Owners of larger family gardens want a short, even lawn without spending their weekends on it. They need a robotic lawn mower that works unattended inside a buried boundary wire, drives back to its dock to charge, and turns away from trees, toys and people. One adult must be able to carry it, set the cutting height without tools, and change worn cutting edges at home.

It lives outdoors from spring to autumn, in sun, rain and wet clippings at 0 to 40 °C, and is hosed down now and then.

The dock exists already. Its charging tongue is 40 mm wide and 12 mm thick, with its upper face 105 mm above the ground. Two contact strips on that face lie 20 mm apart.

The maker is a mid-sized garden machinery firm with an assembly hall and a toolroom. It can call on the trade's usual suppliers: sheet metal, castings, forgings, machining, plastics, rubber, springs, wire, extrusions, powder metal and electronics.

| Subject | Target or limit |
|---|---|
| Lawn | 1600 m² |
| Running time | 2 h per charge, at a mean 36 W |
| Supply | 18 V; the dock gives 21 V, 3 A |
| Cutter speed | 2800 rpm |
| Cutting width | at least 190 mm |
| Cutting height | from 25 mm or lower to 50 mm or higher, in steps of 6 mm at most |
| Slope | 30 % |
| Size | at most 680 x 500 x 280 mm |
| Mass | at most 12 kg |
| Protection | IP45 |
| Safety | EN 50636-2-107; cutter at rest within 2 s of a stop or lift |
| Volume | 20,000 a year |
| Factory cost | at most €220 |

## Design

## What the lawn and the slope ask

At the 12 kg limit the mower weighs 118 N. A 30 % slope takes 34 N, and rolling in grass about 17 N (coefficient 0.15). On wheels of 107 mm radius that is 51 × 0.107 / 2 = 2.7 N m each. If one wheel does all the work in a turn, it needs 5.4 N m.

Two hours at 36 W use 72 Wh. A 5S2P pack of 18 V and 5 Ah holds 90 Wh, which leaves a fifth for ageing.

For shocks I put the nose's share, a third of the weight, on one caster with a factor of five: 200 N.

## Layout

| Question | Chosen | Rejected, and why |
|---|---|---|
| Drive and steering | two driven rear wheels, two casters | One driven wheel and a steered one: 5.4 N m all the way uphill, and no turn on the spot |
| Cutter | disc with three swinging blades | Rigid steel bar, 219 x 40 x 2: holds about 24 J at 2800 rpm and can put it all into a stone. A 2.6 g blade carries 1 J and folds back |
| Cutting height | motor and guard rise on parallel links | Raising the chassis moves four supports; sliding columns stand in clippings and jam |
| Collision | shell floating on rubber | Motor current: at 7 N m the wheels already push with 2 × 7 / 0.107 = 131 N |

A sealed tub carries everything, and the shell floats over it, to feel knocks and keep off sun and rain. The battery sits behind the axle, which loads the driven wheels.

## Drives

Each gearmotor gives 4 N m rated and 7 N m peak at 33 rpm, so both slope cases fit. Speed is 2π × 0.107 × 33 / 60 = 0.37 m/s.

The tread's middle overhangs the outer bearing by 42 mm. Five times a wheel's 39 N share gives 8.2 N m, or 48 MPa in the 12 mm shaft.

The shaft has two flats. Directly in plastic, 7 N m would press on them with about 40 MPa. A sintered steel hub with a 19 mm hexagon, 23 mm of it in contact, brings this down to about 7 MPa. The end washer clamps steel on steel, because polypropylene creeps. For the same reason brass sleeves carry the clamp of the motor screws.

## Casters that also feel a lift

One 8 mm rod forms axle, leg and stem, and leaves one side of the roller open so that grass can fall out. It costs less than a cast fork. The 200 N shock at a 38 mm lever gives 200 × 38 / 50 = 150 MPa. When the nose is lifted, the stem drops 12 mm and takes a magnet away from its sensor.

## Cutting deck

The blade pivots run at 83 mm radius and the tips reach 26.5 mm further, so the cut is 219 mm wide. From the blade circle to the skirt's side is about 115 mm.

I take 20 to 60 mm of height, to leave room for wheels that sink in. Links 100 mm long swing 11.5° up and down, so the deck stays level and shifts only 2 mm fore and aft. A truss between each link's arms resists twist, since nothing else keeps the deck from rolling.

A hook on the deck hangs on a spiral ramp under the knob: 40 mm in 320°, with nine settings 5 mm apart. It bears right over the spindle, at 16.5 mm from the ramp's axis. The slope there is 23.5°, too steep to hold by friction. The deck, estimated at 11 N, turns the ramp back with at most 11 × 0.0165 × tan 23.5° = 0.08 N m; a sprung ball in the knob's dimples resists with 0.22 N m.

A rubber bellows closes the tub round the motor. Its folds are 1 mm thick, so that the deck's weight alone can draw them out.

## Pieces, materials and processes

At 20,000 a year moulds pay for themselves, so screw bosses, ribs and seal grooves come with the housings. Walls are 2.5 to 3 mm and drafted. The cost aim picks PP-GF30 over glass-filled polyamide for the structure; it also takes up hardly any water.

| Pieces | Material | Process |
|---|---|---|
| Lower chassis, hatch, guard, motor carrier, motor flanges, wheel halves, brackets, cam seat, caster sockets, dock guide | PP-GF30 | injection moulding |
| Shell, upper chassis, knob, stop button, wheel covers, rollers | ASA, for sunlight | injection moulding |
| Front and nose covers | PP | injection moulding |
| Lid | PC | injection moulding |
| Cutting disc | PA6-GF30 | injection moulding, gated in the centre to run true |
| Links, cam | acetal, as they slide | injection moulding |
| Blades | stainless 420 | stamped, hardened, ground |
| Caster and lift rods | stainless 304, hard-drawn for the lift rod | bent, then drilled |
| Wheel hubs | stainless steel | sintered |
| Blade hub; terminal posts | aluminium; brass | turned |
| Charge contacts | phosphor bronze, spring-hard | stamped |
| Bellows, keypad, boots | EPDM | rubber moulding |

Motors, battery, bearings, seals, switches, sensors and rubber buffers are bought.

## Keeping water out and leads short

A 4.5 mm sponge cord lies in a 3 mm joint, squeezed by a third, under 16 screws. Charge current passes the floor through brass posts with O-rings. Only the two ultrasonic leads leave the tub for the shell, through a slit grommet. The main board sits over the axle, close to all three motors. Their peak draw is 6.1 + 2 × 2.3 = 10.7 A, behind a 15 A fuse. The stop button cuts the drives through latches, without software.

## Assembly and service

1. Terminal posts and drives go into the tub.
2. The cutting unit goes in from below and the bellows from above. Its foot is tied before the guard covers it.
3. Casters, dock guide, covers and boards follow, then the cam and the upper chassis.
4. Knob and lid go on, then the shell with its leads plugged in.
5. Wheels, disc, battery and hatch close the job.

A blade comes off with one screw and the battery hatch with four. An axle screw lies behind its wheel cover.

## Check against the brief

| Target | Verdict |
|---|---|
| 1600 m² | To be tested. 0.37 × 0.219 × 7200 = 583 m² a charge; six charges a day pass over 2.2 times the lawn, but at random. Staying inside the wire and finding the dock need trials too |
| 2 h at 36 W | To be tested. A full pack suffices, but the diode in the charge path keeps it below 21 V; I must still work out that loss. The blade motor at its rated 0.2 N m alone gives 59 W, so tall wet grass shortens the run |
| 18 V and dock | Supply met by the 18 V pack. Contact to be tested: the leaves hang to 102 mm, so the tongue lifts them 3 mm, and a nose that stands higher than that loses contact: the height tolerances are still to be summed. They are bent by 22°, as 18° would leave only 1.4 mm. The tips of their lead-in stand 1.7 mm above the tongue, and rise through windows in the dock guide. The lift strains the 0.4 mm strip to about 400 MPa, hence the spring-hard bronze |
| 2800 rpm | Met at 18 V by the motor's rating; for a low pack, at 15 V, its maker must give the speed under load |
| Width | Met: 219 mm |
| Height | Met: 20 to 60 mm, steps of 5 mm, by hand |
| Slope | Torque met; grip on wet grass to be tested |
| Size | Met: about 610 x 450 x 249 mm |
| Mass | Met by estimate: 10.6 kg; the rear handle's grip for one adult is to be tried |
| IP45 | To be tested. For 0 to 40 °C, the heat in the sealed tub needs a sum |
| Safety, 2 s stop | To be tested; braking resistors should stop the disc in about 1.6 s. Lifting the tail leaves the casters down, so there the tilt sensor must act; its angle and delay aren't fixed yet |
| 20,000 a year | Not shown: moulds suit it, but cycle times and suppliers' capacity have to be worked out |
| €220 | Not costed; served by PP-GF30, bent-rod casters and bought drives |

Weak spots that stay open:

- **Head-on knock.** The four buffers give about 17 N/mm together. At 12 kg and full speed, 0.82 J needs 9.8 mm of travel, and the shell meets its stop at 9 mm. So the controller is to halve the speed when the ultrasonic sensors see something; the 0.2 J that is left needs 4.9 mm. What they miss still meets the stop, so the float has to grow past 9.8 mm or full speed to fall.
- **Dropped deck.** The deck can ride up over a bump and fall back on its hook. I estimate 220 N, which is 220 × 29.5 / 21.2 = 306 MPa in the 6 mm rod. Soft 304 yields at about 210 MPa, so the rod is hard-drawn bar, bent to an inside radius of 9 mm because a tight bend could crack it. It still needs a drop test, and a specified yield point above 306 MPa.
- **Side knocks.** The links alone resist roll, so a sideways push on the guard tilts the deck. By how much is to be calculated; if the guard can touch the chassis, the links' truss must be stiffer.

design.py (build123d, millimetres) builds the pieces and their assembly, and ends with product, the parts list, where each made piece names the folder of its shop programs. Its other words: bodies: what moves as one, the first standing still; joins: how the copies of a body hold; joints: a tree, each at 0 in the pose drawn; holds_by: the pair that keeps a setting, or hand, or load; lifted: off the floor for this move; stops: copies that meet at the end of a range; loops: pins that close a linkage; couples: gears, screws, belts and cables; followers: pushed along until they touch; rolls: how it runs on the floor; springs: their two ends; cables: drawn only; order: each copy with the way it comes from, and how far; show: about six seconds of the product at work; along: threaded on before the wire is fixed; bends: pressed aside as the other moves; limbs: a latch, tab or flap that bends as part of its piece; yearly: how many are made in a year; spec: the ratings, loads, sizes and flows of such a product; turn: leaves its place by turning; drives: what moves each axis. Part 1 of 4:

FILE: design.py
"""Boundary-wire robotic lawn mower for 1600 m2: two driven wheels, two casters, a three-blade disc under a floating shell.

The mower stands on its wheels, +y forward, +x to its right, y = 0 on the axle. The chassis mouldings have this frame as their own.
"""
import math
from functools import cache
from math import asin, atan2, comb, copysign, cos, degrees, hypot, pi, radians, sin, sqrt, tan

from build123d import *


SIDES = (-1, 1)
WALL, THIN = 3, 2.5  # walls of the housings and of the covers
SCREW_D, PILOT, CLEAR, BOSS_D, PILOT_DEEP = 3.9, 3.2, 4.4, 8.4, 12.5  # thread-forming housing screws, 13 long
SMALL_D, SMALL_PILOT, SMALL_CLEAR, SMALL_BOSS, SMALL_DEEP = 2.9, 2.4, 3.3, 6.4, 9.5  # thread-forming board screws, 9.5 long
PIN_DRAFT, BOARD_T = 0.7, 1.6
BLEND, THIN_BLEND, ROOT, NOOK = WALL / 2, THIN / 2, 0.8, 0.5  # inside radii: between walls, between thin walls, at ribs and bosses, in grooves

# Drive wheels; z runs outward from the wheel's inner face
WHEEL_R, TREAD_R, WHEEL_X, RIM_T = 107, 95.5, 160, 3.5
LUGS, LUG_ROOT, LUG_TIP, TREAD_RIB = 24, 4.6, 3.4, 2
ROWS = (0, 20, 39.5, 59)  # edges of the three rows of lugs
WEB_Z, STAR_Z, SPOKES = 40, 62, 5
STAR_LEAD = 0.8  # chamfer on the cover's foot, which clears the radius in the rim
WHEEL_SCREW_R, WHEEL_SCREW_Z, WHEEL_SCREW_TURN, DIMPLE_R, DIMPLE_TURN, STAR_SCREW_R = 80, 11, -7.5, 56, -17, 62
INNER_POCKET = [(31, 6.5, 2), (72, -3, 1.5), (38, 25, 2), (31, 16, 3)]
WHEEL_TURN = {-1: 45, 1: 30}
STAR_POCKET = [(25, -10, 5), (66.5, -44, 3), (88, 0, 70), (66.5, 44, 3), (25, 10, 5)]
AXLE_Z = WHEEL_R
AXLE_D, AXLE_FLATS, AXLE_SHOULDER, AXLE_END, AXLE_WASHER = 12, 10, 0.5, 28, (25, 1.5)
DRIVER_HEX, DRIVER_FLANGE, DRIVER_END, DRIVER_BOSS = 19, (26, 3), AXLE_END - 0.2, 28  # the steel hub between axle and wheel
DRIVER_PLAY, DRIVER_PROUD = 0.14, 0.2  # the hub's room on the axle; its end stands proud of the plastic

# Gearmotors and their flanges; z runs outward from the gearbox's face
GEAR_D, GEAR_LONG, GEAR_CAN, GEAR_PCD, GEAR_PILOT = 42, 50, 44, 35, 22
FLANGE_X, FLANGE_T, FLANGE_SIZE, FLANGE_PITCH = 143, 4, 64, 44
COLLAR_ID, COLLAR_OD, AXLE_BEARING_Z, AXLE_SEAL_Z, AXLE_SEAT = 46, 54.4, 2.5, 9, 20.95  # the seat is bored for a 6801
LIMITER_D, LIMITER_L, LIMITER_HEAD = 6, 4, (7.5, 1)  # brass sleeves that carry the clamp of the motor screws
HUMP_R, HUMP_X = 26.5, 36

# Lower chassis; outlines are right halves, rear to front, as (x, y, corner radius)
REAR_FLOOR, FLOOR, RAMP_Y = 100, 114, 58
RIM_Z, JOINT_Z, TUB_DRAFT = 140, 146, 1.5
TUB = [(91, -99, 14), (132, -36, 12), (132, 48, 30), (120, 110, 40), (120, 256, 12), (166, 276, 10), (166, 326, 18), (114, 329, 14), (72, 356, 14), (72, 388, 10)]
LEDGE = [(49, -109, 0), (49, -143, 2), (68, -143, 6), (101, -131, 40), (131, -114, 14), (146.5, -86, 14), (144, -45, 20), (144, 40, 20), (153, 54, 8), (144, 70, 20),
         (142, 160, 60), (176, 260, 30), (176, 332, 20), (140, 366, 30), (103, 396, 14), (62, 398, 0)]
RIM_SCREWS = [(40, -113), (137, -55), (146, 54), (135, 108), (134, 157), (156, 252), (158, 342), (52, 402)]
CORD_D, GROOVE_W, GROOVE_RIB, LIP_OUT = 4.5, 5, 1.4, 9
SKID_X, SKID = 124, [(-35, 104), (-24, 41, 3), (-17, 41, 3), (30, 73, 4), (36, 104)]
KEEL_X, KEEL = 98.5, [(-22, 102), (-25, 70), (-46, 44), (-75, 44), (-78, 102)]
HANDLE_Y, HANDLE_Z, GRIP_Z, GRIP_X = (-141, -126), 66, 90, 50
HANDLE_ARM = [(HANDLE_Z + 5, [(54, -138.5), (63, -138.5), (68, -133), (66, -127.5), (54, -127.5)]),
              (94, [(53.5, -139.5), (68, -139), (88, -129), (84, -120), (53.5, -121)]),
              (RIM_Z, [(53, -141), (68, -141), (90, -129), (86, -113.5), (53, -110)])]
DOME_X, DOME_Y, DOME_Z, DOME_HOLE = 83, (77, 245), 165, 98.6
LEDGE_EYES = [[(131, 203), (148, 203), (157, 231), (131, 238)], [(-142, 220), (-153, 220), (-157, 234), (-142, 234)]]
LEDGE_PAD = [(126, 201), (127, 171), (140, 163), (147, 187)]
GROMMET_Y, GROMMET_Z, GROMMET_D, GROMMET_PITCH, GROMMET_TAIL = 237, 128, 16, 5.2, 11.6  # the hole lets a lead's plug through
SEATS = [(109, 364, 107, -33), (121, -90, 97, 58)]  # shell mounts: x, y, z of the rim, direction
SEAT_L, SEAT_W, SEAT_DEEP = 48, 28, 7
HAUNCH = [(60, -138.5, 3), (100, -128, 40), (129, -111.5, 14), (143.5, -86, 14), (142, -68, 6), (125, -60, 6), (92, -111, 6), (60, -112, 3)]  # carries a rear mount
FENCE = ((163, 326), (129, 361))
POST_D, POST_H, POST_PLATE, POST_TOWER, POST_STUD, POST_NUT = 15, 30, 1.5, 25, 10, 6  # rubber buffers on hollow towers

# Battery bay and hatch
LAND_Z, LAND = 85, [(86, -95, 6), (97.5, -77, 6), (97.5, -23, 4)]
HATCH, HATCH_T, PAD_Z = [(85, -94, 6), (95.5, -77, 6), (95.5, -23, 3)], 3.5, 67
HATCH_SCREWS = [(77, -29), (77, -88)]
FINS, FIN_PITCH, FIN_Z = 8, 22, 44
BAY_X, BAY_Y, BAY_Z, BAY_LEAD, BAY_HOLE = 66, (-83, -33), 144, (-30, -72), 17
PACK_Y, PAD, PAD_R = sum(BAY_Y) / 2, (60, 24, 3), 4
PACK_PLUG, PACK_SOCKET = (12, 5.2, 16), 6
PACK, GASKET_W, GASKET_T, GASKET_ROOM = (129, 47, 72), 5.5, 2, 1.4

# Covers under the nose
COVER_Z, PANEL_Z, BLOCK_Z, NOSE_Z, NOSE_Y = 98, 88, 85, 82, 388
COVER = [(125, 249, 1.5), (125, 261, 1.5), (104, 273, 28), (93, 297, 34), (98, 321, 28), (107, 335, 1.5), (87, 345, 22), (77, 363, 22), (77, NOSE_Y, 3)]
COVER_SCREWS = [(35, 255, 107), (91, 271, 107), (43, 382, 101)]  # x, y, z of the seat
NOSE_SCREW, WELL_D = (22, 346, 90), 11
NOSE_GAP, COVER_DIMPLE = (31, 337), (0, 308)
GUIDE_Z, GUIDE_SCREW, WING = 111, (31, 365), ((26, 391), (57, 417.5))
CONTACT_AT, CONTACT_T, CONTACT_W, CONTACT_BEND, CONTACT_R = (10, 343), 0.4, 10, 22, 2
CONTACT_RUNS = (12, 22, 12)  # foot, leaf and lead-in
CONTACT_WINDOW = (375, 386)  # the leaves' tips rise through the guide's roof here when the tongue lifts them
CONTACT_PLAY, CONTACT_RIB = 0.3, (1.6, 2.5)  # ribs round each foot keep the leaves from turning
STUD_D, STUD_L, STUD_NOSE, STUD_FLANGE, STUD_KNURL, STUD_TAP, STUD_DRILL = 6, 15, 7, (11, 1.5), (4, 11), 6, 7.5  # terminal posts
GLAND_D, GLAND_DEEP, GLAND_LEAD = 8.4, 2, (1.3, 18)  # for an O-ring 6 x 1.5; length and angle of its lead-in (ISO 3601-2)
STUD_COLLAR = GLAND_D - 0.2  # pushes the ring past the lead-in

# Casters; z as on the mower, the swivel axis at the origin
CASTER_AT, TRAIL, ROLLER_R, ROLLER_W, ROLLER_SEAM, ROLLER_RING, CASTER_TURN = (139.5, 303), 20, 43, 56, 12, 20.5, 4
ROD_D, ROD_BEND, ROD_X, ELBOW, KNEE_Z, ROD_END = 8, 9, 37, (33.5, 2, 86), 95, -26.5
SOCKET_Z, SOCKET_TOP, SOCKET_SCREWS, SOCKET_RING, TURRET_D, TURRET_TOP, STEM_TOP, DROP = 108, 131, (-25, 16), 21, 18, 150, 148.5, 12
SOCKET, SOCKET_DRAIN = [(11, -34, 8), (26, -23, 1), (26, 18, 1), (15, 24, 6)], (-2, 8, -18.5, -14)
ROLLER_BEARING_Z, ROLLER_LIP, ROLLER_SEAT = 15, 2, 21.95  # the seats are bored for a 608
SPACER_D, SPACER_WALL, SPACER_L, BUSH_SEAT = 22, 1.5, 2 * ROLLER_BEARING_Z - 0.5, 10
CROSS_PIN, CROSS_PIN_L, THRUST_T = 2.5, 12, 1.6
THRUST_Z = SOCKET_Z - 1 - THRUST_T

# Cutting deck, at its highest
SPINDLE_Y, CUT_HIGH, CUT_LOW, CLICKS = 131, 60, 20, 9
LIFT = CUT_HIGH - CUT_LOW
PAN = [(137, -8, 135), (137, 198, 40), (100, 262, 6)]  # inside of the guard's wall
PAN_RIM, PAN_LOW, PAN_LIP, PAN_Z, PAN_REAR_Z, PAN_STEP = 13, 60, 78, 95, 83, (56, 70)
PAN_RISE, PAN_KNEE, PAN_FRONT, PAN_NOTCH = (210, 229), 16, [(91, 243), (119, 228)], (32, 29)
PAN_HORN = [(116, 214), (139.5, 214), (138, 220.5), (121, 229), (116, 229)]  # the rim runs out into the front corner
DECK_Z = PAN_Z + WALL
PAN_SCREWS, PAN_BORE = (45, 30), 50
LINK_X, PIVOT_Y, PIVOT_Z, EYE_W, EYE_R, PIN_D = 62, 263, 104, 8, 6.5, 5
LINK_L, LINK_GAP = 100, 28
ARM_T, ARM_H = 4.4, 9
TRUSS_Y, TRUSS_H, TRUSS_T, TRUSS_BAYS = (-66, -36), 14, 2.4, 4  # between a link's arms
LINK_UPS = (0, LINK_GAP)  # the lower and the upper link
LINK_TILT = degrees(asin(LIFT / 2 / LINK_L))
FORK_Y, FORK_Z = PIVOT_Y - LINK_L * cos(radians(LINK_TILT)), PIVOT_Z + LIFT / 2
BRACKET_W, BRACKET_Y, BRACKET_Z, BRACKET_TOP, BRACKET_TAB, BRACKET_SCREW = 32, (-16, 17), -7, 42, 4, 27
MOTOR_D, MOTOR_LONG, MOTOR_PCD, MOTOR_PILOT, SPINDLE_D, SPINDLE_LONG, SPINDLE_FLAT = 48, 56, 36, 22, 8, 29, 3
CUP_D, CUP_H, CUP_BEAD, RUBBER_T = 73, 15, (0.8, 13), 2.2
FOLD_R, FOLDS, FOLD_T, FOLD_GAP, FOLD_ROUND = (35, 47.6), 5, 1, 2, 0.8  # thin, even and U-shaped, so that the deck's weight draws them right out
CUFF_R, CUFF_Z, BRIM_T, BEAD_R, BEAD_H, BEAD_ROOM = 46.2, 156.5, 1.2, (50.6, 53.4), 2.8, 2.2  # the bellows' upper end
DISC_R, DISC_Z, DISC_CROWN, DISC_RINGS, DISC_TURN = 95, 63.5, 71, (28, 68), 92
DISC_SCREW_R, DISC_SCREW_TURN, DISC_GATE_R = 12.5, -32, 2.9
HUB_D, HUB_T, HUB_NECK, HUB_LONG, HUB_PILOT, HUB_PILOT_H, HUB_SET_Z, HUB_CHAMFER = 34, 7, 18, 15, 11, 2, 11, 0.5
BLADES, BLADE_R, BLADE_L, BLADE_W, BLADE_T, BLADE_HEEL, BLADE_HOLE, BLADE_BEVEL = 3, 83, 36, 18, 0.6, 9.5, 5.8, 15
BLADE_HANG, BLADE_PLAY, BLADE_LAND, BLADE_CORNER = (84, 91, 94), 0.3, 0.05, 0.4

# Height adjuster
CAM_R, CAM_CORE, CAM_Z, CAM_SWEEP, CAM_OVER, CAM_SHOULDER = 24, 12.5, 162, 320, 12, 217
CAM_SHAFT, CAM_FLAT, CAM_TOP, CAM_PLAY = 11, 4, 231.5, 0.5
CAM_AT = (-16.5, SPINDLE_Y)  # off the middle, so that the deck hangs on its ramp right over the spindle
CAM_FLOOR, CAM_POST, CAM_SEAT_SCREWS = CAM_Z - CAM_PLAY - WALL, 22, [(43, 43), (39, -47)]
LIFT_ROD_D, LIFT_ROD_X, LIFT_ROD_TIP, LIFT_ROD_Z, LIFT_ROD_BEND = 6, 29.5, -0.5, 210.5, 12
TOWER, TOWER_TOP, TOWER_GUSSET, TOWER_PIN_Z = (9.8, 12.4), CUP_H + 26, 19, CUP_H + 5  # the lift rod's socket on the motor carrier
KNOB_D, KNOB_T, KNOB_TOP, DETENT_R, BALL_D, DETENT_FLOOR, CLICK_D, CLICK_FLANK = 74, 3.2, 239.5, 29, 6, 210, 5.6, 50
DETENT_AT = (CAM_AT[0] - DETENT_R, SPINDLE_Y)

# Upper chassis and console
DECK_TOP, ROOF_Z, CONSOLE_Z = 158, 190, 224
ROOF = [(84, -94, 16), (116, -40, 20), (108, 120, 40), (106, 292, 20), (68, 316, 20)]
KNOB_Z = CONSOLE_Z + CAM_PLAY
CONSOLE = [(72, -85, 18), (72, 189, 18)]
WINDOW_Y, WINDOW, PANE, PANE_R, PANE_T = 48, (50, 28), (66, 44), 5, 1
KEY_Y, KEY_PITCH, KEYS, KEY_HOLE, KEYPAD, KEYPAD_T = 6, 22, 4, 15, (92, 26), 1.5
ROCKER_AT, ROCKER_HOLE, ROCKER_BEZEL, ROCKER_SEAL, ROCKER_DEEP, ROCKER_TAB, ROCKER_PITCH, ROCKER_TIP = (46, 108), 20.2, 24, 0.8, 17, 8, 7, 10  # main switch
LID_X, LID_Y, LID_PIN, LID_OPEN, LID_CATCH = 66, (-25, 188), (178, 238), 175.5, (0, -13.6)
CATCH_Z, CATCH_GAP, MAGNET_SEAT, MAGNET_T = CONSOLE_Z + 3.5, 1.5, 8.15, 3
HINGE_D, HINGE_L, HINGE_EYE, LUG_T, LUG_GAP, LUG_PLAY = 3, 12, 3.35, 3.6, 2.2, 0.5
LUG_W = 2 * LUG_T + LUG_GAP + LUG_PLAY
STOP_X, STOP_Y, STOP_PIN, STOP_TOP, STOP_PRESS, STOP_SPRING = 54, (-81, -26.5), (-33.5, 230), 249, 6, -66
STOP_PAD, STOP_APRON = -47, 237  # front edge of the raised pad; top of the apron over the hinge
STOP_SWITCH, SWITCH_PLUNGER, SWITCH_FREE, SWITCH_TRAVEL = (28, -66), 1.5, 9.2, 3.3  # the plunger's place, its offset on the case, its top over the board, its stroke
BOOT_D, BOOT_HOLE, BOOT_H, BOOT_PLAY = 18, 10, 5, 0.2
RAIN_PINS, RAIN_WAYS, VENT_AT, BUMP_AT = [(61, -48), (61, -64)], (90, 120), (-60, 250), (0, 345)

# Boards
MAIN_Z, MAIN_X, MAIN_Y, MAIN_SCREWS = 157, 82, (-64, 60), [(58, -56), (58, 48)]
SENSOR_Z, SENSOR_SCREWS = 137, [(92, 313), (56, 366)]
SENSOR_BOARD = [(125.5, 305.5, 2), (125.5, 320.5, 2), (92, 320.5, 2), (63, 342, 2), (63, 374, 3)]
DISPLAY_Z, DISPLAY_X, DISPLAY_Y, DISPLAY_SCREWS = 211.4, 50, (-72, 86), [(44, -62), (44, -22), (44, 79)]
# plugs by their reference on the board: x, y and the way that the lead leaves (None: upward)
MAIN_PLUGS = {"J1": (BAY_LEAD[0], -52, None), "J2": (-MAIN_X + 7, -20, 180), "J3": (-42, 36, None), "J4": (0, 36, None), "J5": (42, 36, None),
              "J6": (-MAIN_X + 7, 12, 180), "J7": (30, -54, None), "J8": (MAIN_X - 7, 18, 0), "J9": (MAIN_X - 7, -2, 0), "J10": (-47, -41, None)}
POWER_PITCH, POWER_ROWS, POWER_PLUG_H = 4.2, 5.5, 24  # Mini-Fit Jr.
BATTERY_PINS = [(MAIN_PLUGS["J1"][0] + k * POWER_PITCH, MAIN_PLUGS["J1"][1] - side * POWER_ROWS / 2) for side in SIDES for k in (-1, 0, 1)]
SENSOR_PLUGS = {"J1": (-14, 312.5, 270)}
DISPLAY_PLUGS = {"J1": (-26, DISPLAY_Y[1] - 7, 90), "J2": (DISPLAY_X - 7, -8, 0)}

# Shell: at each station the skirt's edge (x, y), the shoulder (x, y, z) and the rim of the top (x, y)
SKIRT_Z, SHELL_TOP = 51, 234
STATIONS = [((0, 444), (0, 429, 178), (0, 210)),
            ((72, 438), (70, 425, 182), (32, 209)),
            ((137, 415), (130, 401, 190), (62, 204)),
            ((170, 389), (161, 376, 192), (76, 195)),
            ((199, 349), (185, 340, 192), (85, 178)),
            ((217, 295), (203, 292, 190), (88, 153)),
            ((221, 245), (205, 245, 188), (88, 127)),
            ((223, 195), (185, 195, 192), (88, 100)),
            ((224, 145), (192, 145, 192), (88, 72)),
            ((225, 100), (209, 100, 190), (88, 46)),
            ((219, 30), (205, 30, 196), (88, 6)),
            ((192, -45), (183, -42, 204), (88, -38)),
            ((162, -103), (154, -99, 208), (87, -72)),
            ((137, -140), (131, -134, 210), (80, -91)),
            ((107, -158), (103, -152, 211), (67, -100)),
            ((56, -164), (54, -158, 212), (36, -103)),
            ((0, -166), (0, -160, 212), (0, -103))]
OPENING = [(79, -94, 24), (79, 200, 24)]
ARCH_R, ARCH_X, ARCH_WALL_Y, WAIST_Z = 117, 156.5, 121, 153
TAIL = [(116, 62, 17), (129, 115, 40), (137, WAIST_Z + 1, 0)]  # the tail flap seen from behind
TAIL_STEP = [(92, 107, 8), (104, 86, 7), (117, 91, 7), (125, 125, 20), (126, 240, 0)]
FENDER_STEP, STEP_T = [(345, 108, 8), (240, 115, 80), (183, 137, 30), (170, 240), (344, 240)], 0.8
PORT = (58, 84, 113)  # half width, bottom and top of the charging port
EYE_AT, EYE_D = (62, 414, 183), 16  # ultrasonic sensors
GILLS = [[(222, 128), (244, 124), (240, 150), (220, 148)], [(250, 123), (293, 120), (283, 138), (247, 150)]]
GILL_DEEP = 1.8
RIB_TIP, RIB_TOP = 1.3, 215  # thickness of the shell's ribs at their free edge; a height that lies above its skin at all of them
GUARD = [(ARCH_X - 2, RIB_TOP), (ARCH_X + 3, 78, 24), (196, 60, 60), (230, 55), (230, RIB_TOP)]  # ahead of each wheel, seen from behind
STAYS = [((206, 228), 0, 122, 6), ((65, 426), 85, 130, 8)]  # place, direction, lower end, depth
GUSSETS, GUSSET_UP, GUSSET_LEANS = 4, 3, (55, 30)  # round each buffer's socket: how many, their start over its mouth, and their edges' lean in front and behind
LATCH_BOXES = [((184, 194, 210, 223), 165), ((73, 86, 410, 440), 138)]  # outline and lower end
CLIPS = [((176, 242), 90, 160, 7), ((128, 324), 150, 168, 7), ((-25, 332), 0, 172, 3.5)]  # hold the sensor leads: place, direction, lower end, gap
FLOAT_BACK, FLOAT_AHEAD, FLOAT_SIDE, STOP_RIB_Y, STOP_RIB_Z, RIM_PAD = 9, 5, 3.5, 300, 134, 13  # back and to the sides, ribs of the shell stop it on the chassis' ledge
FLOAT_TURN = degrees(FLOAT_SIDE / (STOP_RIB_Y - SEATS[1][1]))


# ---------------------------------------------------------------- shapes that the mouldings share

def slope(angle):
    return tan(radians(angle))


def polar(r, angle):
    return r * cos(radians(angle)), r * sin(radians(angle))


def ring_of(count, start=0):
    return [start + 360 * k / count for k in range(count)]


def whole(half):
    """The corners of a symmetric outline, from its right half."""
    return [*half, *[(-p[0], *p[1:]) for p in reversed(half)]]


def paired(spots):
    return [(side * p[0], *p[1:]) for p in spots for side in SIDES]


def rect(x0, x1, y0, y1):
    return [(x0, y0), (x1, y0), (x1, y1), (x0, y1)]


def both(*solids):
    return [*solids, *[s.mirror(Plane.YZ) for s in solids]]


def outline(corners, r=0, grow=0, least=0.4):
    """A closed wire round corners (x, y) or (x, y, radius), moved outward by grow; no radius shrinks below least."""
    p = [Vector(c[0], c[1]) for c in corners]
    hand = copysign(1, sum(a.cross(b).Z for a, b in zip(p, p[1:] + p[:1])))
    arcs = []
    for k, c in enumerate(corners):
        a, b = (p[k] - p[k - 1]).normalized(), (p[(k + 1) % len(p)] - p[k]).normalized()
        turn = atan2(a.cross(b).Z, a.dot(b)) * hand
        out = (Vector(a.Y, -a.X) + Vector(b.Y, -b.X)).normalized() * hand
        tip, radius = p[k] + out * grow / cos(turn / 2), c[2] if len(c) > 2 else r
        radius = radius and max(radius + grow * copysign(1, turn), least)
        reach = radius * tan(abs(turn) / 2)
        arcs.append((tip - a * reach, tip - out * copysign(radius / cos(turn / 2) - radius, turn), tip + b * reach))
    edges = []
    for before, arc in zip(arcs[-1:] + arcs, arcs):
        edges.append(Edge.make_line(before[2], arc[0]))
        if (arc[2] - arc[0]).length > 1e-6:
            edges.append(Edge.make_three_point_arc(*arc))
    return Wire(edges)


def block(corners, z0, z1, r=0, grow=0, draft=1, edge=0, least=0.4):
    """A drafted prism with its outline at z0, narrowing toward z1, where its edge may be rounded."""
    solid = Solid.make_loft([Pos(0, 0, z0) * outline(corners, r, grow, least), Pos(0, 0, z1) * outline(corners, r, grow - abs(z1 - z0) * slope(draft), least)], ruled=True)
    return solid.fillet(edge, solid.edges().group_by(Axis.Z)[-1 if z1 > z0 else 0]) if edge else solid


def turned(profile, r=0):
    """A profile of (radius, z) revolved about z."""
    return Solid.revolve(Face(Plane.XZ * outline(profile, r)), 360, Axis.Z)


def peg(at, z0, z1, d, draft=1, edge=0):
    """A drafted pin of diameter d at z0, narrowing toward z1, where its edge may be rounded."""
    return Pos(at[0], at[1]) * turned([(0, z0), (d / 2, z0), (d / 2 - abs(z1 - z0) * slope(draft), z1, edge), (0, z1)])


def across(profile, x0, x1, r=0, grow=0):
    """A profile of (y, z) extruded from x0 to x1."""
    return Solid.extrude(Face(Plane.YZ.offset(x0) * outline(profile, r, grow)), (x1 - x0, 0, 0))


def along_x(y, z, x0, x1, d, draft=0):
    return Pos(0, y, z) * Rot(0, 90, 0) * peg((0, 0), x0, x1, d, draft)


def along_y(x, z, y0, y1, d, draft=0):
    return Pos(x, 0, z) * Rot(-90, 0, 0) * peg((0, 0), y0, y1, d, draft)


def rib(at, heading, profile, t, root, draft=0.6, grow=0):
    """An upright plate whose profile (run, z) starts at a point and runs along a heading; it is t thick at z = root, and thins away from there."""
    zs, runs = [p[1] for p in profile], [p[0] for p in profile]
    side = [(t / 2 - abs(z - root) * slope(draft), z) for z in sorted({min(*zs, root) - 0.5, root, max(*zs, root) + 0.5})]
    wedge = Solid.extrude(Face(Plane.XZ.offset(1 - min(runs)) * outline(whole(side))), (0, max(runs) - min(runs) + 2, 0))
    return Pos(at[0], at[1]) * Rot(0, 0, heading - 90) * (across(profile, -t, t, grow=grow) & wedge).solid()


def inside(solid, body):
    return (solid & body).solids()


def blend(piece, r, where=None):
    """Rounds a piece's sharp inside corners: those whose middles lie where asked, or else those of its last feature."""
    edges = [edge for edge in piece.edges() if where(edge @ 0.5)] if where else piece.edges(Select.LAST)
    sides, corners = {edge: [] for edge in edges}, []
    for face in piece.faces():
        for edge in face.edges():
            sides.get(edge, []).append((face, edge))
    for (a, edge), (b, _) in (pair for pair in sides.values() if len(pair) == 2):
        if a.normal_at(edge @ 0.5).cross(b.normal_at(edge @ 0.5)).dot(edge % 0.5) < -0.5:
            corners.append(edge)
    fillet(sorted(corners, key=lambda edge: [round(c, 2) for c in edge @ 0.5]), r)


def level(*heights):
    return lambda p: any(abs(p.Z - z) < 0.01 for z in heights)


# ---------------------------------------------------------------- shell

@cache
def skin(depth):
    """The shell's solid form, or what lies that deep under its surface."""
    def spot(station, t):
        edge, shoulder, rim = Vector(*station[0], SKIRT_Z), Vector(*station[1]), Vector(*station[2], SHELL_TOP)
        crown = shoulder + (rim - shoulder) * 0.45 + Vector(0, 0, (SHELL_TOP - shoulder.Z) * 0.3)
        poles = [edge, edge + (shoulder - edge) * 0.7, shoulder, shoulder, crown, rim]
        return sum((p * comb(5, k) * t ** k * (1 - t) ** (5 - k) for k, p in enumerate(poles)), Vector())

    stations = [*STATIONS[4:], *[[(-p[0], *p[1:]) for p in s] for s in STATIONS[-2:0:-1]], *STATIONS[:4]]
    runs = [0]
    for a, b in zip(stations, stations[1:] + stations[:1]):
        runs.append(runs[-1] + hypot(a[0][0] - b[0][0], a[0][1] - b[0][1]))
    sections = []
    for t in (0, 0.07, 0.15, 0.25, 0.36, 0.48, 0.6, 0.7, 0.79, 0.87, 0.94, 1):
        points = [spot(s, t) for s in stations]
        if depth:
            curve = Edge.make_spline(points, periodic=True, parameters=runs).geom_adaptor()
            normals = [(spot(s, t + 0.001) - p).cross(Vector(curve.DN(run, 1))).normalized() for s, p, run in zip(stations, points, runs)]
            points = [p - n * depth for p, n in zip(points, normals)]
            if t in (0, 1):
                points = [Vector(p.X, p.Y, SHELL_TOP - depth if t else SKIRT_Z - 0.5) for p in points]
        sections.append(Wire([Edge.make_spline(points, periodic=True, parameters=runs)]))
    return Solid.make_loft(sections)


def from_behind(half, y0, y1):
    """A symmetric profile of (x, z) extruded from y0 to y1."""
    return Solid.extrude(Face(Plane.XZ.offset(-y0) * outline(whole(half))), (0, y1 - y0, 0))


def tail_cut():
    """The shell is open behind the axle, but for its tail flap."""
    return (across(rect(-200, 0, 0, WAIST_Z), -300, 300) - from_behind(TAIL, -201, -115)).solid()


def wheel_arch(start=ARCH_X):
    return along_x(0, AXLE_Z, start, 300, 2 * (ARCH_R + (start - ARCH_X) * slope(1)), -1)


def charge_port():
    half, low, high = PORT
    return Rot(-90, 0, 0) * block(rect(-half, half, -high, -low), 410, 500, r=8, draft=-1.5)


def gill(corners):
    return Plane.YZ * block(corners, 195, 300, r=2, draft=-1)


def eye_pod(d, y0, y1, draft):
    return along_y(EYE_AT[0], EYE_AT[2], y0, y1, d, draft)


def post_foot(seat):
    return seat[2] + SEAT_DEEP + WALL + POST_TOWER


def post_top(seat):
    return post_foot(seat) + POST_H


def shell_rib(at, heading, profile, draft=0.5):
    """A rib that is RIB_TIP thick at its lower edge."""
    zs = [p[1] for p in profile]
    return rib(at, heading, profile, RIB_TIP + 2 * (max(zs) - min(zs)) * slope(draft), max(zs), draft)


def hanging(start, end, low):
    """The profile of a rib whose upright edges are drafted."""
    lean = (RIB_TOP - low) * slope(0.6)
    return [(start, low), (end, low), (end + lean, RIB_TOP), (start - lean, RIB_TOP)]


def wheel_guard():
    """Keeps clippings off the wheel; it is RIB_TIP thick all along its slanted lower edge."""
    section = lambda x, low: Plane.YZ.offset(x) * outline(whole([(RIB_TIP / 2 + (z - low) * slope(0.51), z) for z in (SKIRT_Z, RIB_TOP + 1)]))
    plate = Solid.extrude(Face(Plane.XZ.offset(-WALL) * outline(GUARD)), (0, -2 * WALL, 0))
    return Pos(0, ARCH_WALL_Y) * (plate & Solid.make_loft([section(150, 80), section(231, 52)], ruled=True)).solid()


def stop_ribs():
    """A T in the nose, ahead of the ledge's front screw, and a blade beside the caster."""
    x, y = RIM_SCREWS[-1][0], RIM_SCREWS[-1][1] + RIM_PAD / 2 + FLOAT_BACK + RIB_TIP / 2 + 0.1
    return [shell_rib((x, y), 0, hanging(-6, 6, STOP_RIB_Z)), shell_rib((x, y), 90, rect(0, 30, STOP_RIB_Z, RIB_TOP)),
            shell_rib((LEDGE[11][0] + FLOAT_SIDE + 0.1, STOP_RIB_Y), 0, hanging(0, 40, STOP_RIB_Z))]


def buffer_socket(seat, lean):
    """A tube for a buffer's insert, whose gussets carry the side forces into the skin."""
    low = post_top(seat) + GUSSET_UP
    profile = [(3.5, low), (4.5, low), (4.5 + (SHELL_TOP - low) * slope(lean), SHELL_TOP), (3.5, SHELL_TOP)]
    return peg(seat, post_top(seat), 230, 10.2, -0.55).fuse(*[shell_rib(seat, heading, profile) for heading in ring_of(GUSSETS, 45)])


def lead_clips():
    return [Pos(*at) * Rot(0, 0, heading) * shell_rib((0, side * (gap + RIB_TIP) / 2), 0, hanging(-9, 9, low)) for at, heading, low, gap in CLIPS for side in SIDES]


@cache
def make_shell():
    with BuildPart() as shell:
        add(skin(0))
        add(both(*[s for g in GILLS for s in (gill(g) - skin(GILL_DEEP)).solids()]), mode=Mode.SUBTRACT)
        add(both(eye_pod(EYE_D + 7.5, EYE_AT[1] - 50, EYE_AT[1], 1)))
        add(skin(WALL), mode=Mode.SUBTRACT)
        add([s for pad in (from_behind(TAIL_STEP, -200, -124), *both(across(FENDER_STEP, 150, 240))) for s in ((pad & skin(WALL - 0.6)) - skin(WALL + STEP_T)).solids()])
        waist = rib((ARCH_X - 0.8, 0), 90, [(-97, WAIST_Z + 1), (ARCH_WALL_Y, WAIST_Z + 1), (ARCH_WALL_Y + 0.4, 230), (-98, 230)], 2.9, RIB_TOP, 0.55)
        add(both(*inside(waist, skin(WALL / 2))))
        blend(shell, BLEND)
        guard, guard_heel = wheel_guard().split(Plane.YZ.offset(ARCH_X + 5), Keep.BOTH)  # its root radius ends at the waist's
        add(both(*inside(guard, skin(WALL / 2))))
        blend(shell, ROOT)
        add([tail_cut(), *both(wheel_arch())], mode=Mode.SUBTRACT)
        stays = [shell_rib(at, heading, [(9, low), (-reach, low), (-reach - 7, 160), (-reach - 20, RIB_TOP), (9, RIB_TOP)]) for at, heading, low, reach in STAYS]
        latches = [block(rect(*sides), low, RIB_TOP, draft=-0.55) - block(rect(*sides), low, RIB_TOP, grow=-RIB_TIP, draft=0.55) for sides, low in LATCH_BOXES]
        lip = (along_x(0, AXLE_Z, 212, 230, 2 * ARCH_R + 7.6, -1) - wheel_arch()) & block(rect(200, 240, 60, 140), SKIRT_Z, AXLE_Z - 8, draft=0)
        sockets = [buffer_socket(seat, lean) for seat, lean in zip(SEATS, GUSSET_LEANS)]
        add(both(*[s for socket in sockets for s in inside(socket, skin(WALL / 2))]))
        blend(shell, ROOT)
        add(both(*[s for solid in (guard_heel, lip, *latches, *stays, *stop_ribs()) for s in inside(solid, skin(WALL / 2))]))
        add([s for clip in lead_clips() for s in inside(clip, skin(WALL / 2))])
        add(inside(peg(BUMP_AT, DECK_TOP + 3, 230, 12, -0.55), skin(WALL / 2)))  # holds the collision magnet
        add(block(whole(OPENING), SHELL_TOP - 1, CONSOLE_Z - 2, grow=THIN + 0.3))
        blend(shell, BLEND)
        add([block(whole(OPENING), CONSOLE_Z - 3, SHELL_TOP + 1, draft=-1), charge_port(), *both(eye_pod(EYE_D, EYE_AT[1] - 45, EYE_AT[1] + 1, 0))], mode=Mode.SUBTRACT)
        bores = [*both(*[peg(seat, post_top(seat), 230, 5, 0.5) for seat in SEATS]), peg(BUMP_AT, DECK_TOP + 6, 230, 6.8, 0.5)]  # for the inserts, and behind the magnet
        add([peg(BUMP_AT, DECK_TOP + 3, DECK_TOP + 3 + MAGNET_T, MAGNET_SEAT, 0), *[s for bore in bores for s in inside(bore, skin(WALL - 0.3))]], mode=Mode.SUBTRACT)
    return shell.part


# ---------------------------------------------------------------- lower chassis

def floor_step(up):
    return across([(RAMP_Y - up * 0.4 - 10, REAR_FLOOR + up - 10), (RAMP_Y - up * 0.4 + FLOOR - REAR_FLOOR, FLOOR + up), (450, FLOOR + up), (450, 80)], -200, 200)


def motor_hump(inset):
    r = HUMP_R - inset
    return Pos(0, 0, AXLE_Z) * Rot(0, 90, 0) * turned([(0, HUMP_X - 2 + inset), (r, HUMP_X + 1 + inset, 5 - inset), (r, SKID_X + (0.5 if inset else 2)), (0, SKID_X + (0.5 if inset else 2))])


def handle(inset):
    """Grip bar and its two arms; with inset, the room inside them."""
    lift = inset * 1.1
    bar = block(rect(-62, 62, *HANDLE_Y), RIM_Z + inset * 2, HANDLE_Z + inset, r=6.5, grow=-inset, edge=4.5 - inset)
    arm = Solid.make_loft([Pos(0, 0, z + lift * (2 if z == RIM_Z else 1)) * outline(corners, 3.2, -inset) for z, corners in HANDLE_ARM], ruled=True)
    return [bar, *both(arm)]


def hand_gap():
    return block(rect(-GRIP_X, GRIP_X, HANDLE_Y[0] - 12, HANDLE_Y[1] + 9), JOINT_Z, GRIP_Z, draft=3.5)


def seat_place(seat):
    return Pos(seat[0], seat[1]) * Rot(0, 0, seat[3])


def mount_pods(inset):
    """The hollow pods for a front and a rear shell mount; with inset, the rooms in them."""
    def pod(shape, seat):
        top, floor = RIM_Z + 1 + inset * 1.1, seat[2] + SEAT_DEEP + WALL * bool(inset)
        solid = block(shape, floor, top, r=11, grow=-inset, draft=-1)
        return solid.fillet(inset / 2, solid.faces().sort_by(Axis.Z)[0].edges()) if inset else solid

    return [seat_place(SEATS[0]) * pod(rect(-SEAT_L / 2, SEAT_L / 2, -SEAT_W / 2, SEAT_W / 2), SEATS[0]), pod(HAUNCH, SEATS[1])]


def mount_rims():
    """A low wall shields each mount on its outer side."""
    def rim(shape, seat, side):
        z0, z1 = seat[2] + SEAT_DEEP, seat[2]
        return ((block(shape, z0, z1, r=11) - block(shape, z0, z1, r=11, grow=-2.2, draft=-1)) & block(side, z0, z1, draft=0)).solid()

    return [seat_place(SEATS[0]) * rim(rect(-SEAT_L / 2, SEAT_L / 2, -SEAT_W / 2, SEAT_W / 2), SEATS[0], rect(-30, 30, 5.4, 20)),
            rim(HAUNCH, SEATS[1], [(70, -150), (160, -150), (160, -76), (134, -76), (95, -120), (70, -126)])]


def seat_ribs(seat):
    """Screw tube, cross rib and the two forked fingers under a mount."""
    z, floor = seat[2], seat[2] + SEAT_DEEP + 0.5
    parts = [peg((0, 0), floor, z + 1, 12.6), block(rect(-0.8, 0.8, -13, 13), floor, z + 2)]
    for way in SIDES:
        parts += [block(rect(way * 8.5, way * 22.5, -1.6, 1.6), floor, z + 4), block(rect(way * 16.5, way * 18.5, -5.2, 5.2), floor, z + 0.5)]
        parts += [block(rect(way * 15.5, way * 22, s * 4.6, s * 6.2), floor, z - 1.5) for s in SIDES]
    return [seat_place(seat) * p for p in parts]


def seat_holes(seat):
    floor, top = seat[2] + SEAT_DEEP, post_foot(seat)
    drains = [block(rect(way * 8, way * 14.5, s * 2.4, s * 5), floor - 0.5, floor + WALL + 0.5, draft=0) for way in SIDES for s in SIDES]
    return [seat_place(seat) * p for p in (peg((0, 0), seat[2], top - WALL, 9.4, 0.5), peg((0, 0), top - WALL, top, 4.5, 0), *drains)]


def flange_spots():
    return [(a * FLANGE_PITCH / 2, b * FLANGE_PITCH / 2) for a in SIDES for b in SIDES]


def collar_bore():
    return along_x(0, AXLE_Z, SKID_X + 2.3, FLANGE_X, COLLAR_ID - 0.3, -0.5)


def tower(at, floor, top):
    """A board's post, cored from below: its solid, and what is taken out of it."""
    neck = top - SMALL_DEEP - 2.5
    return ([peg(at, floor + 1, neck + 2, 11.5, 1.5), peg(at, neck, top, SMALL_BOSS + 0.4)],
            [peg(at, floor - 1, neck, 7, 1.5), peg(at, top, top - SMALL_DEEP, SMALL_PILOT, PIN_DRAFT)])


def band(inner, outer, z0, z1):
    """A rib that follows the chassis joint, between two offsets of the tub's wall."""
    return block(whole(TUB), z0, z1, grow=outer, draft=0) - block(whole(TUB), z0, z1, grow=inner, draft=0)


def keel():
    """Stands on the edge of the hatch's land, with a root radius toward the land and one toward the floor."""
    half = lambda z: WALL / 2 - (REAR_FLOOR - z) * slope(0.6)
    foot, top, tip = WALL / 2 + ROOT + 0.1, REAR_FLOOR + WALL, FIN_Z - 1
    section = [(half(tip), tip), (half(REAR_FLOOR), REAR_FLOOR, ROOT), (foot, REAR_FLOOR), (foot, top), (-foot, top), (-foot, LAND_Z), (-half(LAND_Z), LAND_Z, ROOT), (-half(tip), tip)]
    return Pos(KEEL_X, 0) * (Solid.extrude(Face(Plane.XZ * outline(section)), (0, LAND[0][1], 0)) & across(KEEL, -WALL, WALL)).solid()


def tub_form():
    """The lower chassis with all that stands on its underside, before the rooms are cored."""
    ledge_top, star, front, rear = RIM_Z + WALL, RIM_SCREWS[5], *[seat_place(seat) for seat in SEATS]
    skid, fence = rib((SKID_X, 0), 90, SKID, 12.6, REAR_FLOOR + 4, 1), Vector(FENCE[1]) - Vector(FENCE[0])
    gusset = lambda run, low: rect(-1, run, low, RIM_Z + 1)
    spoke = lambda at, heading, start, run, low: rib(at, heading, [(0, start), (run, low), (run + 0.5, RIM_Z + 1), (0, RIM_Z + 1)], 2, RIM_Z)
    with BuildPart() as tub:
        add(block(whole(TUB), RIM_Z, REAR_FLOOR, draft=TUB_DRAFT, edge=2.5) - floor_step(0))
        add([block(whole(LEDGE), RIM_Z, ledge_top, draft=0), *[peg(at, RIM_Z, ledge_top, RIM_PAD, 0) for at in paired([RIM_SCREWS[0], RIM_SCREWS[-1]])]])
        blend(tub, BLEND, level(RIM_Z))
        add([block(whole(LAND), LAND_Z, REAR_FLOOR + 1, draft=-1.5), *both(motor_hump(0), *mount_pods(0))])
        blend(tub, THIN_BLEND)
        add(both(skid.fillet(2.5, [e for e in skid.edges() if abs(e.center().X - SKID_X) > 4 and e.center().Z < REAR_FLOOR])))
        blend(tub, ROOT, lambda p: 110 < abs(p.X) < SKID_X and p.Z < REAR_FLOOR + 0.1)
        add(both(along_x(0, AXLE_Z, SKID_X + 4, FLANGE_X, COLLAR_OD + 0.5, 1), *[along_x(y, AXLE_Z + z, SKID_X + 4, FLANGE_X, BOSS_D + 1, 1) for y, z in flange_spots()]))
        blend(tub, ROOT)
        add(both(rib(FENCE[0], degrees(atan2(fence.Y, fence.X)), [(0, FLOOR + 1), (fence.length, FLOOR + 1), (fence.length, RIM_Z + 1), (0, RIM_Z + 1)], 2.4, RIM_Z),
                 *[rib((TUB[5][0] - 2, at), 0, [(0, 118), (11, RIM_Z + 1), (0, RIM_Z + 1)], 2, RIM_Z) for at in (287, 299, 311)],
                 front * rib((0, 0), 270, [(12.6, SEATS[0][2] + 2), (20, SEATS[0][2] + 2), (21, FLOOR + 2), (28.5, FLOOR + 2), (28.5, RIM_Z + 1), (12.2, RIM_Z + 1)], 2.3, RIM_Z),
                 rear * rib((0, 12.2), 90, gusset(9.8, SEATS[1][2] + 2), 2.5, RIM_Z),  # each mount's cross rib runs on to the tub's wall
                 rib((72, -111.6), 90, gusset(14.6, REAR_FLOOR + 8), 2.4, RIM_Z)))  # ties the handle to the tub
        blend(tub, ROOT)
        add(both(*[spoke(star, heading, 121, run, low) for heading, run, low in ((180, 37, 121), (85, 22, 130), (30, 16, 138))],
                 *[peg(at, RIM_Z + 1, 119 if at == star else JOINT_Z - PILOT_DEEP - THIN, BOSS_D + 0.4) for at in RIM_SCREWS],
                 *[peg(at, FLOOR + 1, at[2] + THIN, BOSS_D + 0.4) for at in (*COVER_SCREWS, NOSE_SCREW)]))
        blend(tub, ROOT)
        add([*handle(0), *both(*mount_rims()), block(LEDGE_PAD, RIM_Z + 1, RIM_Z - 0.5, r=3, draft=10)])
        add(both(keel(), spoke(star, 135, 121, 18, 121), spoke(RIM_SCREWS[4], 180, 133, 14, 133), spoke(RIM_SCREWS[4], 90, 133, 11, RIM_Z),
                 rib((HUMP_X + 1, 14), 0, [(0, 88), (0.5, 82.5, 1), (13, 86.5), (13, 88)], 2.4, 86, 4), *[p for seat in SEATS for p in seat_ribs(seat)],
                 *[front * block(rect(x - 0.6, x + 0.6, 8.5, 12.6), SEATS[0][2] + SEAT_DEEP + 0.5, SEATS[0][2] + 3) for x in (-12, -4, 12)]))
    return tub.part


def gland():
    """The bore for a terminal post's O-ring, behind a lead-in that is wider at its mouth than the ring."""
    r, (lead, angle) = GLAND_D / 2, GLAND_LEAD
    mouth = r + lead * slope(angle)
    return Pos(*CONTACT_AT, FLOOR) * turned([(0, -0.3), (mouth + 0.3, -0.3), (mouth + 0.3, 0), (mouth, 0, 0.2), (r, lead, NOOK), (r, lead + GLAND_DEEP), (0, lead + GLAND_DEEP)])

@cache
def make_lower_chassis():
    ledge_top, pocket_top, dome_top = RIM_Z + WALL, PIVOT_Z + BRACKET_TOP, DOME_Z + WALL
    bay, dome = rect(-BAY_X, BAY_X, *BAY_Y), rect(-DOME_X, DOME_X, *DOME_Y)
    pocket = rect(LINK_X - BRACKET_W / 2 - 1.6, LINK_X + BRACKET_W / 2 + 1.6, DOME_Y[1] - 10, PIVOT_Y + BRACKET_SCREW + 9)
    bracket_screw, spindle, backing = (LINK_X, PIVOT_Y + BRACKET_SCREW), (0, SPINDLE_Y), PIVOT_Y + BRACKET_Y[1] + 0.3
    socket_screws, seat_screws = [(CASTER_AT[0], CASTER_AT[1] + y) for y in SOCKET_SCREWS], [(x, SPINDLE_Y + y) for x, y in CAM_SEAT_SCREWS]
    towers = [tower(MAIN_SCREWS[1], REAR_FLOOR, MAIN_Z), *[tower(at, FLOOR, SENSOR_Z) for at in SENSOR_SCREWS]]
    wall, hollow = Pos(0, 0, ledge_top) * outline(whole(TUB), grow=-WALL), rib((SKID_X, 0), 90, [(-35.7, 108), *SKID[1:-1], (36.8, 108)], 7, REAR_FLOOR + 4, 1, -2.8)
    with BuildPart() as tub:
        add(tub_form())
        # the rooms that are cored from above
        add(block(whole(TUB), ledge_top + 1, REAR_FLOOR + WALL, grow=0.1 - WALL, draft=TUB_DRAFT) - floor_step(WALL), mode=Mode.SUBTRACT)
        blend(tub, BLEND)
        add(both(*mount_pods(THIN)), mode=Mode.SUBTRACT)
        add(block(whole(LAND), REAR_FLOOR + WALL + BLEND, LAND_Z + WALL, grow=0.4 - WALL, draft=1.5, edge=BLEND), mode=Mode.SUBTRACT)
        add(both(motor_hump(WALL), hollow.fillet(BLEND, [e for e in hollow.edges() if abs(e.center().X - SKID_X) > 2 and e.center().Z < REAR_FLOOR])), mode=Mode.SUBTRACT)
        add([*handle(THIN), hand_gap()], mode=Mode.SUBTRACT)
        # battery bay, deck dome, bracket pockets and caster turrets stand up inside, and are cored from below
        add([block(bay, LAND_Z + 1, BAY_Z + WALL, r=3, grow=WALL, edge=4.5), block(dome, FLOOR + 1, dome_top, r=4, grow=WALL, edge=4.5),
             *both(block(pocket, FLOOR + 1, pocket_top + WALL, r=3, grow=THIN, edge=3), peg(CASTER_AT, FLOOR + 1, TURRET_TOP + WALL, TURRET_D + 2 * WALL, edge=3))])
        blend(tub, BLEND)
        add([block(bay, LAND_Z, BAY_Z, r=3, edge=BLEND), block(dome, FLOOR, DOME_Z, r=4, edge=BLEND),
             *both(block(pocket, FLOOR, pocket_top, r=3, edge=1), peg(CASTER_AT, FLOOR, TURRET_TOP, TURRET_D, edge=1))], mode=Mode.SUBTRACT)
        add([peg(spindle, DOME_Z, dome_top, DOME_HOLE, -2), peg(BAY_LEAD, BAY_Z, BAY_Z + WALL, BAY_HOLE, 0)], mode=Mode.SUBTRACT)  # for the bellows and the battery's lead
        add([band(0.1 - WALL, 0, ledge_top, JOINT_Z), band(GROOVE_W, GROOVE_W + GROOVE_RIB, ledge_top, JOINT_Z)])  # groove of the sealing cord
        blend(tub, NOOK, lambda p: level(ledge_top)(p) and wall.distance_to(p) > 1)
        # ribs and bosses
        add(both(*[rib((LINK_X + way * 12, 0), 90, [(backing + 0.3, FLOOR + 0.5), (pocket[2][1] + 0.5, FLOOR + 0.5), (pocket[2][1] + 0.5, pocket_top + 1), (backing, pocket_top + 1)], 2.4, pocket_top)
                   for way in SIDES]))  # back the hinge brackets when the deck is knocked
        blend(tub, NOOK)
        add(both(*[peg(seat, seat[2] + SEAT_DEEP + 1.5, post_foot(seat), POST_D + 0.4) for seat in SEATS],
                 *[peg(at, ledge_top - 1, JOINT_Z, BOSS_D, 0) for at in RIM_SCREWS],
                 *[peg(at, FLOOR + 1, at[2] + THIN + PILOT_DEEP + 2, BOSS_D) for at in COVER_SCREWS[:2]],
                 *[peg(at, FLOOR + 1, FLOOR + PILOT_DEEP + 2, BOSS_D) for at in (socket_screws[0], GUIDE_SCREW)],
                 peg(bracket_screw, pocket_top + 1, pocket_top + PILOT_DEEP + 1.5, BOSS_D), peg(CONTACT_AT, FLOOR + 1, FLOOR + STUD_KNURL[1], STUD_D + 6),
                 *[peg(at, DOME_Z + 1, dome_top - PILOT_DEEP - 2, BOSS_D) for at in seat_screws],
                 *[peg((LINK_X + way * 10.2, PIVOT_Y - 6), pocket_top + 1, pocket_top - 4, 4.5) for way in SIDES],  # locate the bracket
                 peg(MAIN_SCREWS[0], BAY_Z + 1, MAIN_Z, SMALL_BOSS + 0.4), *[s for solids, _ in towers for s in solids]))
        blend(tub, ROOT)
        add(both(*[peg(at, LAND_Z + 1, LAND_Z + PILOT_DEEP + 1.5, BOSS_D) for at in HATCH_SCREWS], peg(socket_screws[1], FLOOR + 1, FLOOR + PILOT_DEEP + 2, BOSS_D),
                 rib(socket_screws[1], 270, rect(0, 5.5, FLOOR + 1, FLOOR + PILOT_DEEP + 2), 5, FLOOR),
                 peg(COVER_SCREWS[2], FLOOR + 1, COVER_SCREWS[2][2] + THIN + PILOT_DEEP + 2, BOSS_D)))  # these lean on a wall
        add(both(*[peg(at, JOINT_Z, 121.5 if at == RIM_SCREWS[5] else JOINT_Z - PILOT_DEEP, PILOT, PIN_DRAFT) for at in RIM_SCREWS],
                 *[peg(at, LAND_Z, LAND_Z + PILOT_DEEP - 1, PILOT, PIN_DRAFT) for at in HATCH_SCREWS],
                 *[peg(at, at[2] + THIN, at[2] + THIN + PILOT_DEEP, PILOT, PIN_DRAFT) for at in (*COVER_SCREWS, NOSE_SCREW)],
                 peg(NOSE_SCREW, FLOOR + WALL, NOSE_SCREW[2] + PILOT_DEEP + 2 * THIN, 4.4),
                 *[peg(at, FLOOR, FLOOR + PILOT_DEEP - 0.5, PILOT, PIN_DRAFT) for at in (*socket_screws, GUIDE_SCREW)],
                 peg(bracket_screw, pocket_top, pocket_top + PILOT_DEEP - 1, PILOT, PIN_DRAFT),
                 peg(MAIN_SCREWS[0], MAIN_Z, MAIN_Z - SMALL_DEEP, SMALL_PILOT, PIN_DRAFT), *[s for _, holes in towers for s in holes],
                 *[peg(at, dome_top, dome_top - PILOT_DEEP + 0.5, PILOT, PIN_DRAFT) for at in seat_screws],
                 peg(CONTACT_AT, FLOOR, FLOOR + STUD_KNURL[1], STUD_D - 0.05, 0), gland(),
                 block(rect(49, 55, -135, -120), HANDLE_Z - 1, HANDLE_Z + 1.1, draft=0),
                 *[h for seat in SEATS for h in seat_holes(seat)]), mode=Mode.SUBTRACT)
        add([*both(collar_bore(), *[along_x(y, AXLE_Z + z, FLANGE_X, FLANGE_X - PILOT_DEEP + 1.5, PILOT, PIN_DRAFT) for y, z in flange_spots()]),
             along_x(GROMMET_Y, GROMMET_Z, TUB[4][0] - 5, TUB[4][0] + 1, GROMMET_D),
             *[block(eye, RIM_Z, ledge_top, r=5, draft=0) for eye in LEDGE_EYES]], mode=Mode.SUBTRACT)
    return tub.part


# ---------------------------------------------------------------- upper chassis and console

def hinge_lug(x, pin):
    """Two upright leaves whose tops are round about the pin."""
    y, z = pin
    leaf = [(y - 3.2, CONSOLE_Z - 1), (y + 3.2, CONSOLE_Z - 1), (y + 3, z + 3, 2.9), (y - 3, z + 3, 2.9)]
    return [rib((x - THIN - LUG_PLAY - LUG_T / 2 - back, 0), 90, leaf, LUG_T, CONSOLE_Z) for back in (0, LUG_T + LUG_GAP)]


def hinge_holes(d):
    return [along_x(*pin, x - THIN - LUG_W - 0.5, x + 1, d) for x, pin in ((LID_X, LID_PIN), (STOP_X, STOP_PIN))]


def key_spots():
    return [((k - (KEYS - 1) / 2) * KEY_PITCH, KEY_Y) for k in range(KEYS)]


def click_angles():
    return [CAM_SWEEP * k / (CLICKS - 1) for k in range(CLICKS)]


@cache
def make_upper_chassis():
    ceiling, flange_top, knob, detent = CONSOLE_Z - WALL, JOINT_Z + WALL, CAM_AT, DETENT_AT
    seam = Pos(0, 0, JOINT_Z) * outline(whole(TUB))
    with BuildPart() as top:
        add([block(whole(TUB), JOINT_Z, flange_top, grow=LIP_OUT, draft=0), *[peg(at, JOINT_Z, flange_top, 12.5, 0) for at in paired(RIM_SCREWS)],
             *both(block([(125, 244), (RIM_SCREWS[5][0], 246), (161, 268), (125, 268)], JOINT_Z, flange_top, draft=0), block([(140, 330), (170, 325), (163, 343), (152, 345)], JOINT_Z, flange_top, draft=0))])
        add(band(GROOVE_W + GROOVE_RIB + 1, LIP_OUT, JOINT_Z - THIN, JOINT_Z))  # drip lip, which also locates it on the tub
        blend(top, NOOK, lambda p: level(JOINT_Z)(p) and seam.distance_to(p) < LIP_OUT - 1)
        add(block(whole(TUB), flange_top, DECK_TOP, draft=2, edge=3))
        add(block(whole(ROOF), DECK_TOP - 1, ROOF_Z, draft=8, edge=5))
        add(block(whole(CONSOLE), ROOF_Z - 6, CONSOLE_Z, draft=2, edge=2.5))
        blend(top, BLEND, lambda p: p.Z > flange_top - 0.1)
        add([block(whole(TUB), JOINT_Z, DECK_TOP - WALL, grow=0.1 - WALL, draft=2, edge=BLEND), block(whole(ROOF), DECK_TOP - WALL - 3, ROOF_Z - WALL, grow=0.68 - WALL, draft=8, edge=2),
             block(whole(CONSOLE), ROOF_Z - 6, ceiling, grow=-WALL, draft=2, edge=BLEND)], mode=Mode.SUBTRACT)
        add(both(*hinge_lug(LID_X, LID_PIN), *hinge_lug(STOP_X, STOP_PIN), *[peg(at, ceiling + 1, DISPLAY_Z + BOARD_T, SMALL_BOSS + 0.4) for at in DISPLAY_SCREWS]))
        add([peg(knob, ceiling + 1, CAM_SHOULDER + CAM_PLAY, CAM_SHAFT + 8.4), peg(detent, ceiling + 1, DETENT_FLOOR - 2, BALL_D + 4),
             peg((0, STOP_SPRING), CONSOLE_Z - 1, CONSOLE_Z + 5, 4.4), peg(LID_CATCH, CONSOLE_Z - 1, CATCH_Z, MAGNET_SEAT + 4.2),
             Pos(*knob) * Rot(0, 0, 90 + (360 - CAM_SWEEP) / 2) * block(rect(KNOB_D / 2 + 0.6, KNOB_D / 2 + 4.6, -2, 2), CONSOLE_Z - 1, KNOB_Z + 2.5, draft=0)])  # the knob's stop
        blend(top, ROOT, level(ceiling))
        add(both(*hinge_holes(HINGE_D - 0.05), *[peg(at, DISPLAY_Z + BOARD_T, DISPLAY_Z + BOARD_T + SMALL_DEEP - 0.5, SMALL_PILOT, PIN_DRAFT) for at in DISPLAY_SCREWS],
                 *[peg(at, JOINT_Z, flange_top, CLEAR, 0) for at in RIM_SCREWS], peg(STOP_SWITCH, ceiling, CONSOLE_Z, BOOT_HOLE, 0)), mode=Mode.SUBTRACT)
        add([peg(knob, CAM_SHOULDER, CONSOLE_Z, CAM_SHAFT + 0.25, 0), peg(knob, CONSOLE_Z, CONSOLE_Z - 2.7, CAM_SHAFT + 3.2, 0), peg(detent, DETENT_FLOOR, CONSOLE_Z, BALL_D + 0.1, -0.5),
             block(rect(-WINDOW[0] / 2, WINDOW[0] / 2, WINDOW_Y - WINDOW[1] / 2, WINDOW_Y + WINDOW[1] / 2), ceiling, CONSOLE_Z, r=2, draft=-2),
             *[peg(at, ceiling, CONSOLE_Z, KEY_HOLE, 0) for at in key_spots()], *[peg(at, ceiling, CONSOLE_Z, SMALL_CLEAR, 0) for at in RAIN_PINS],
             peg(knob, CAM_SHOULDER + CAM_PLAY, CAM_SHOULDER + CAM_PLAY + 2, CAM_SHAFT + 4.2, 45), peg(ROCKER_AT, ceiling, CONSOLE_Z, ROCKER_HOLE, 0),
             peg(VENT_AT, ROOF_Z - WALL, ROOF_Z, 6, 0), peg(LID_CATCH, CATCH_Z, CATCH_Z - MAGNET_T, MAGNET_SEAT, 0)], mode=Mode.SUBTRACT)
        add([Pos(*knob) * Rot(0, 0, 90 - a) * block(rect(KNOB_D / 2 + 4, KNOB_D / 2 + 10, -0.6, 0.6), CONSOLE_Z, CONSOLE_Z - 0.5, draft=10) for a in click_angles()], mode=Mode.SUBTRACT)  # height scale
    return top.part


def make_chassis_seal():
    """Drawn round; the joint squeezes it by a third."""
    path = Pos(0, 0, (RIM_Z + WALL + JOINT_Z) / 2) * outline(whole(TUB), grow=GROOVE_W / 2)
    with BuildPart() as cord:
        with BuildSketch(Plane(path @ 0, z_dir=path % 0)):
            Circle(CORD_D / 2)
        sweep(path=path)
    return cord.part


def lid_cut():
    y, z = LID_PIN
    return across([(y - 5, CONSOLE_Z - 1), (LID_Y[1] - 1, z - 2), (LID_Y[1], z + 6), (260, z + 6), (260, CONSOLE_Z - 1)], -100, 100)


def button_cut():
    y = STOP_PIN[0] + (STOP_PIN[1] - CONSOLE_Z) * slope(STOP_PRESS / 2)
    return across([(y, CONSOLE_Z), (y - 80, CONSOLE_Z + 80 * slope(STOP_PRESS)), (y - 80, CONSOLE_Z - 1), (y, CONSOLE_Z - 1)], -100, 100)


LID_UNDER, LID_SLOT_Y = LID_PIN[1] + 3.15, LID_PIN[0] - 4.2


def lid_slots():
    """The lugs pass through these as the lid swings over."""
    wall = LID_X - THIN - (LID_UNDER - CONSOLE_Z) * slope(1)
    return both(block(rect(LID_X - THIN - LUG_W - 0.8, wall, LID_SLOT_Y, LID_Y[1] + 2), LID_UNDER, LID_UNDER + THIN, draft=0))


def make_lid():
    """Covers keypad and height knob. A pair of magnets keeps it shut; open, it lies on the shell."""
    shape, catch = rect(-LID_X, LID_X, LID_Y[0], LID_Y[1] + 30), CATCH_Z + CATCH_GAP
    room = lambda edge: block(shape, CONSOLE_Z, LID_UNDER, r=12, grow=-THIN, edge=edge)
    with BuildPart() as lid:
        add(block(shape, CONSOLE_Z, LID_UNDER + THIN, r=12, edge=3))
        add(room(THIN_BLEND), mode=Mode.SUBTRACT)
        add(room(0) & across(rect(LID_SLOT_Y, LID_Y[1] + 2, CONSOLE_Z, LID_UNDER), -LID_X, LID_X), mode=Mode.SUBTRACT)  # the radius ends at the slots
        add(peg(LID_CATCH, LID_UNDER + 1, catch, MAGNET_SEAT + 4.2))
        blend(lid, ROOT, lambda p: level(LID_UNDER)(p) and p.Y < 0)
        add([lid_cut(), *lid_slots(), *both(hinge_holes(HINGE_EYE)[0])], mode=Mode.SUBTRACT)
        add([peg(LID_CATCH, catch, catch + MAGNET_T, MAGNET_SEAT, 0), peg(LID_CATCH, catch + MAGNET_T, LID_UNDER, 6.8, edge=ROOT)], mode=Mode.SUBTRACT)
    return lid.part
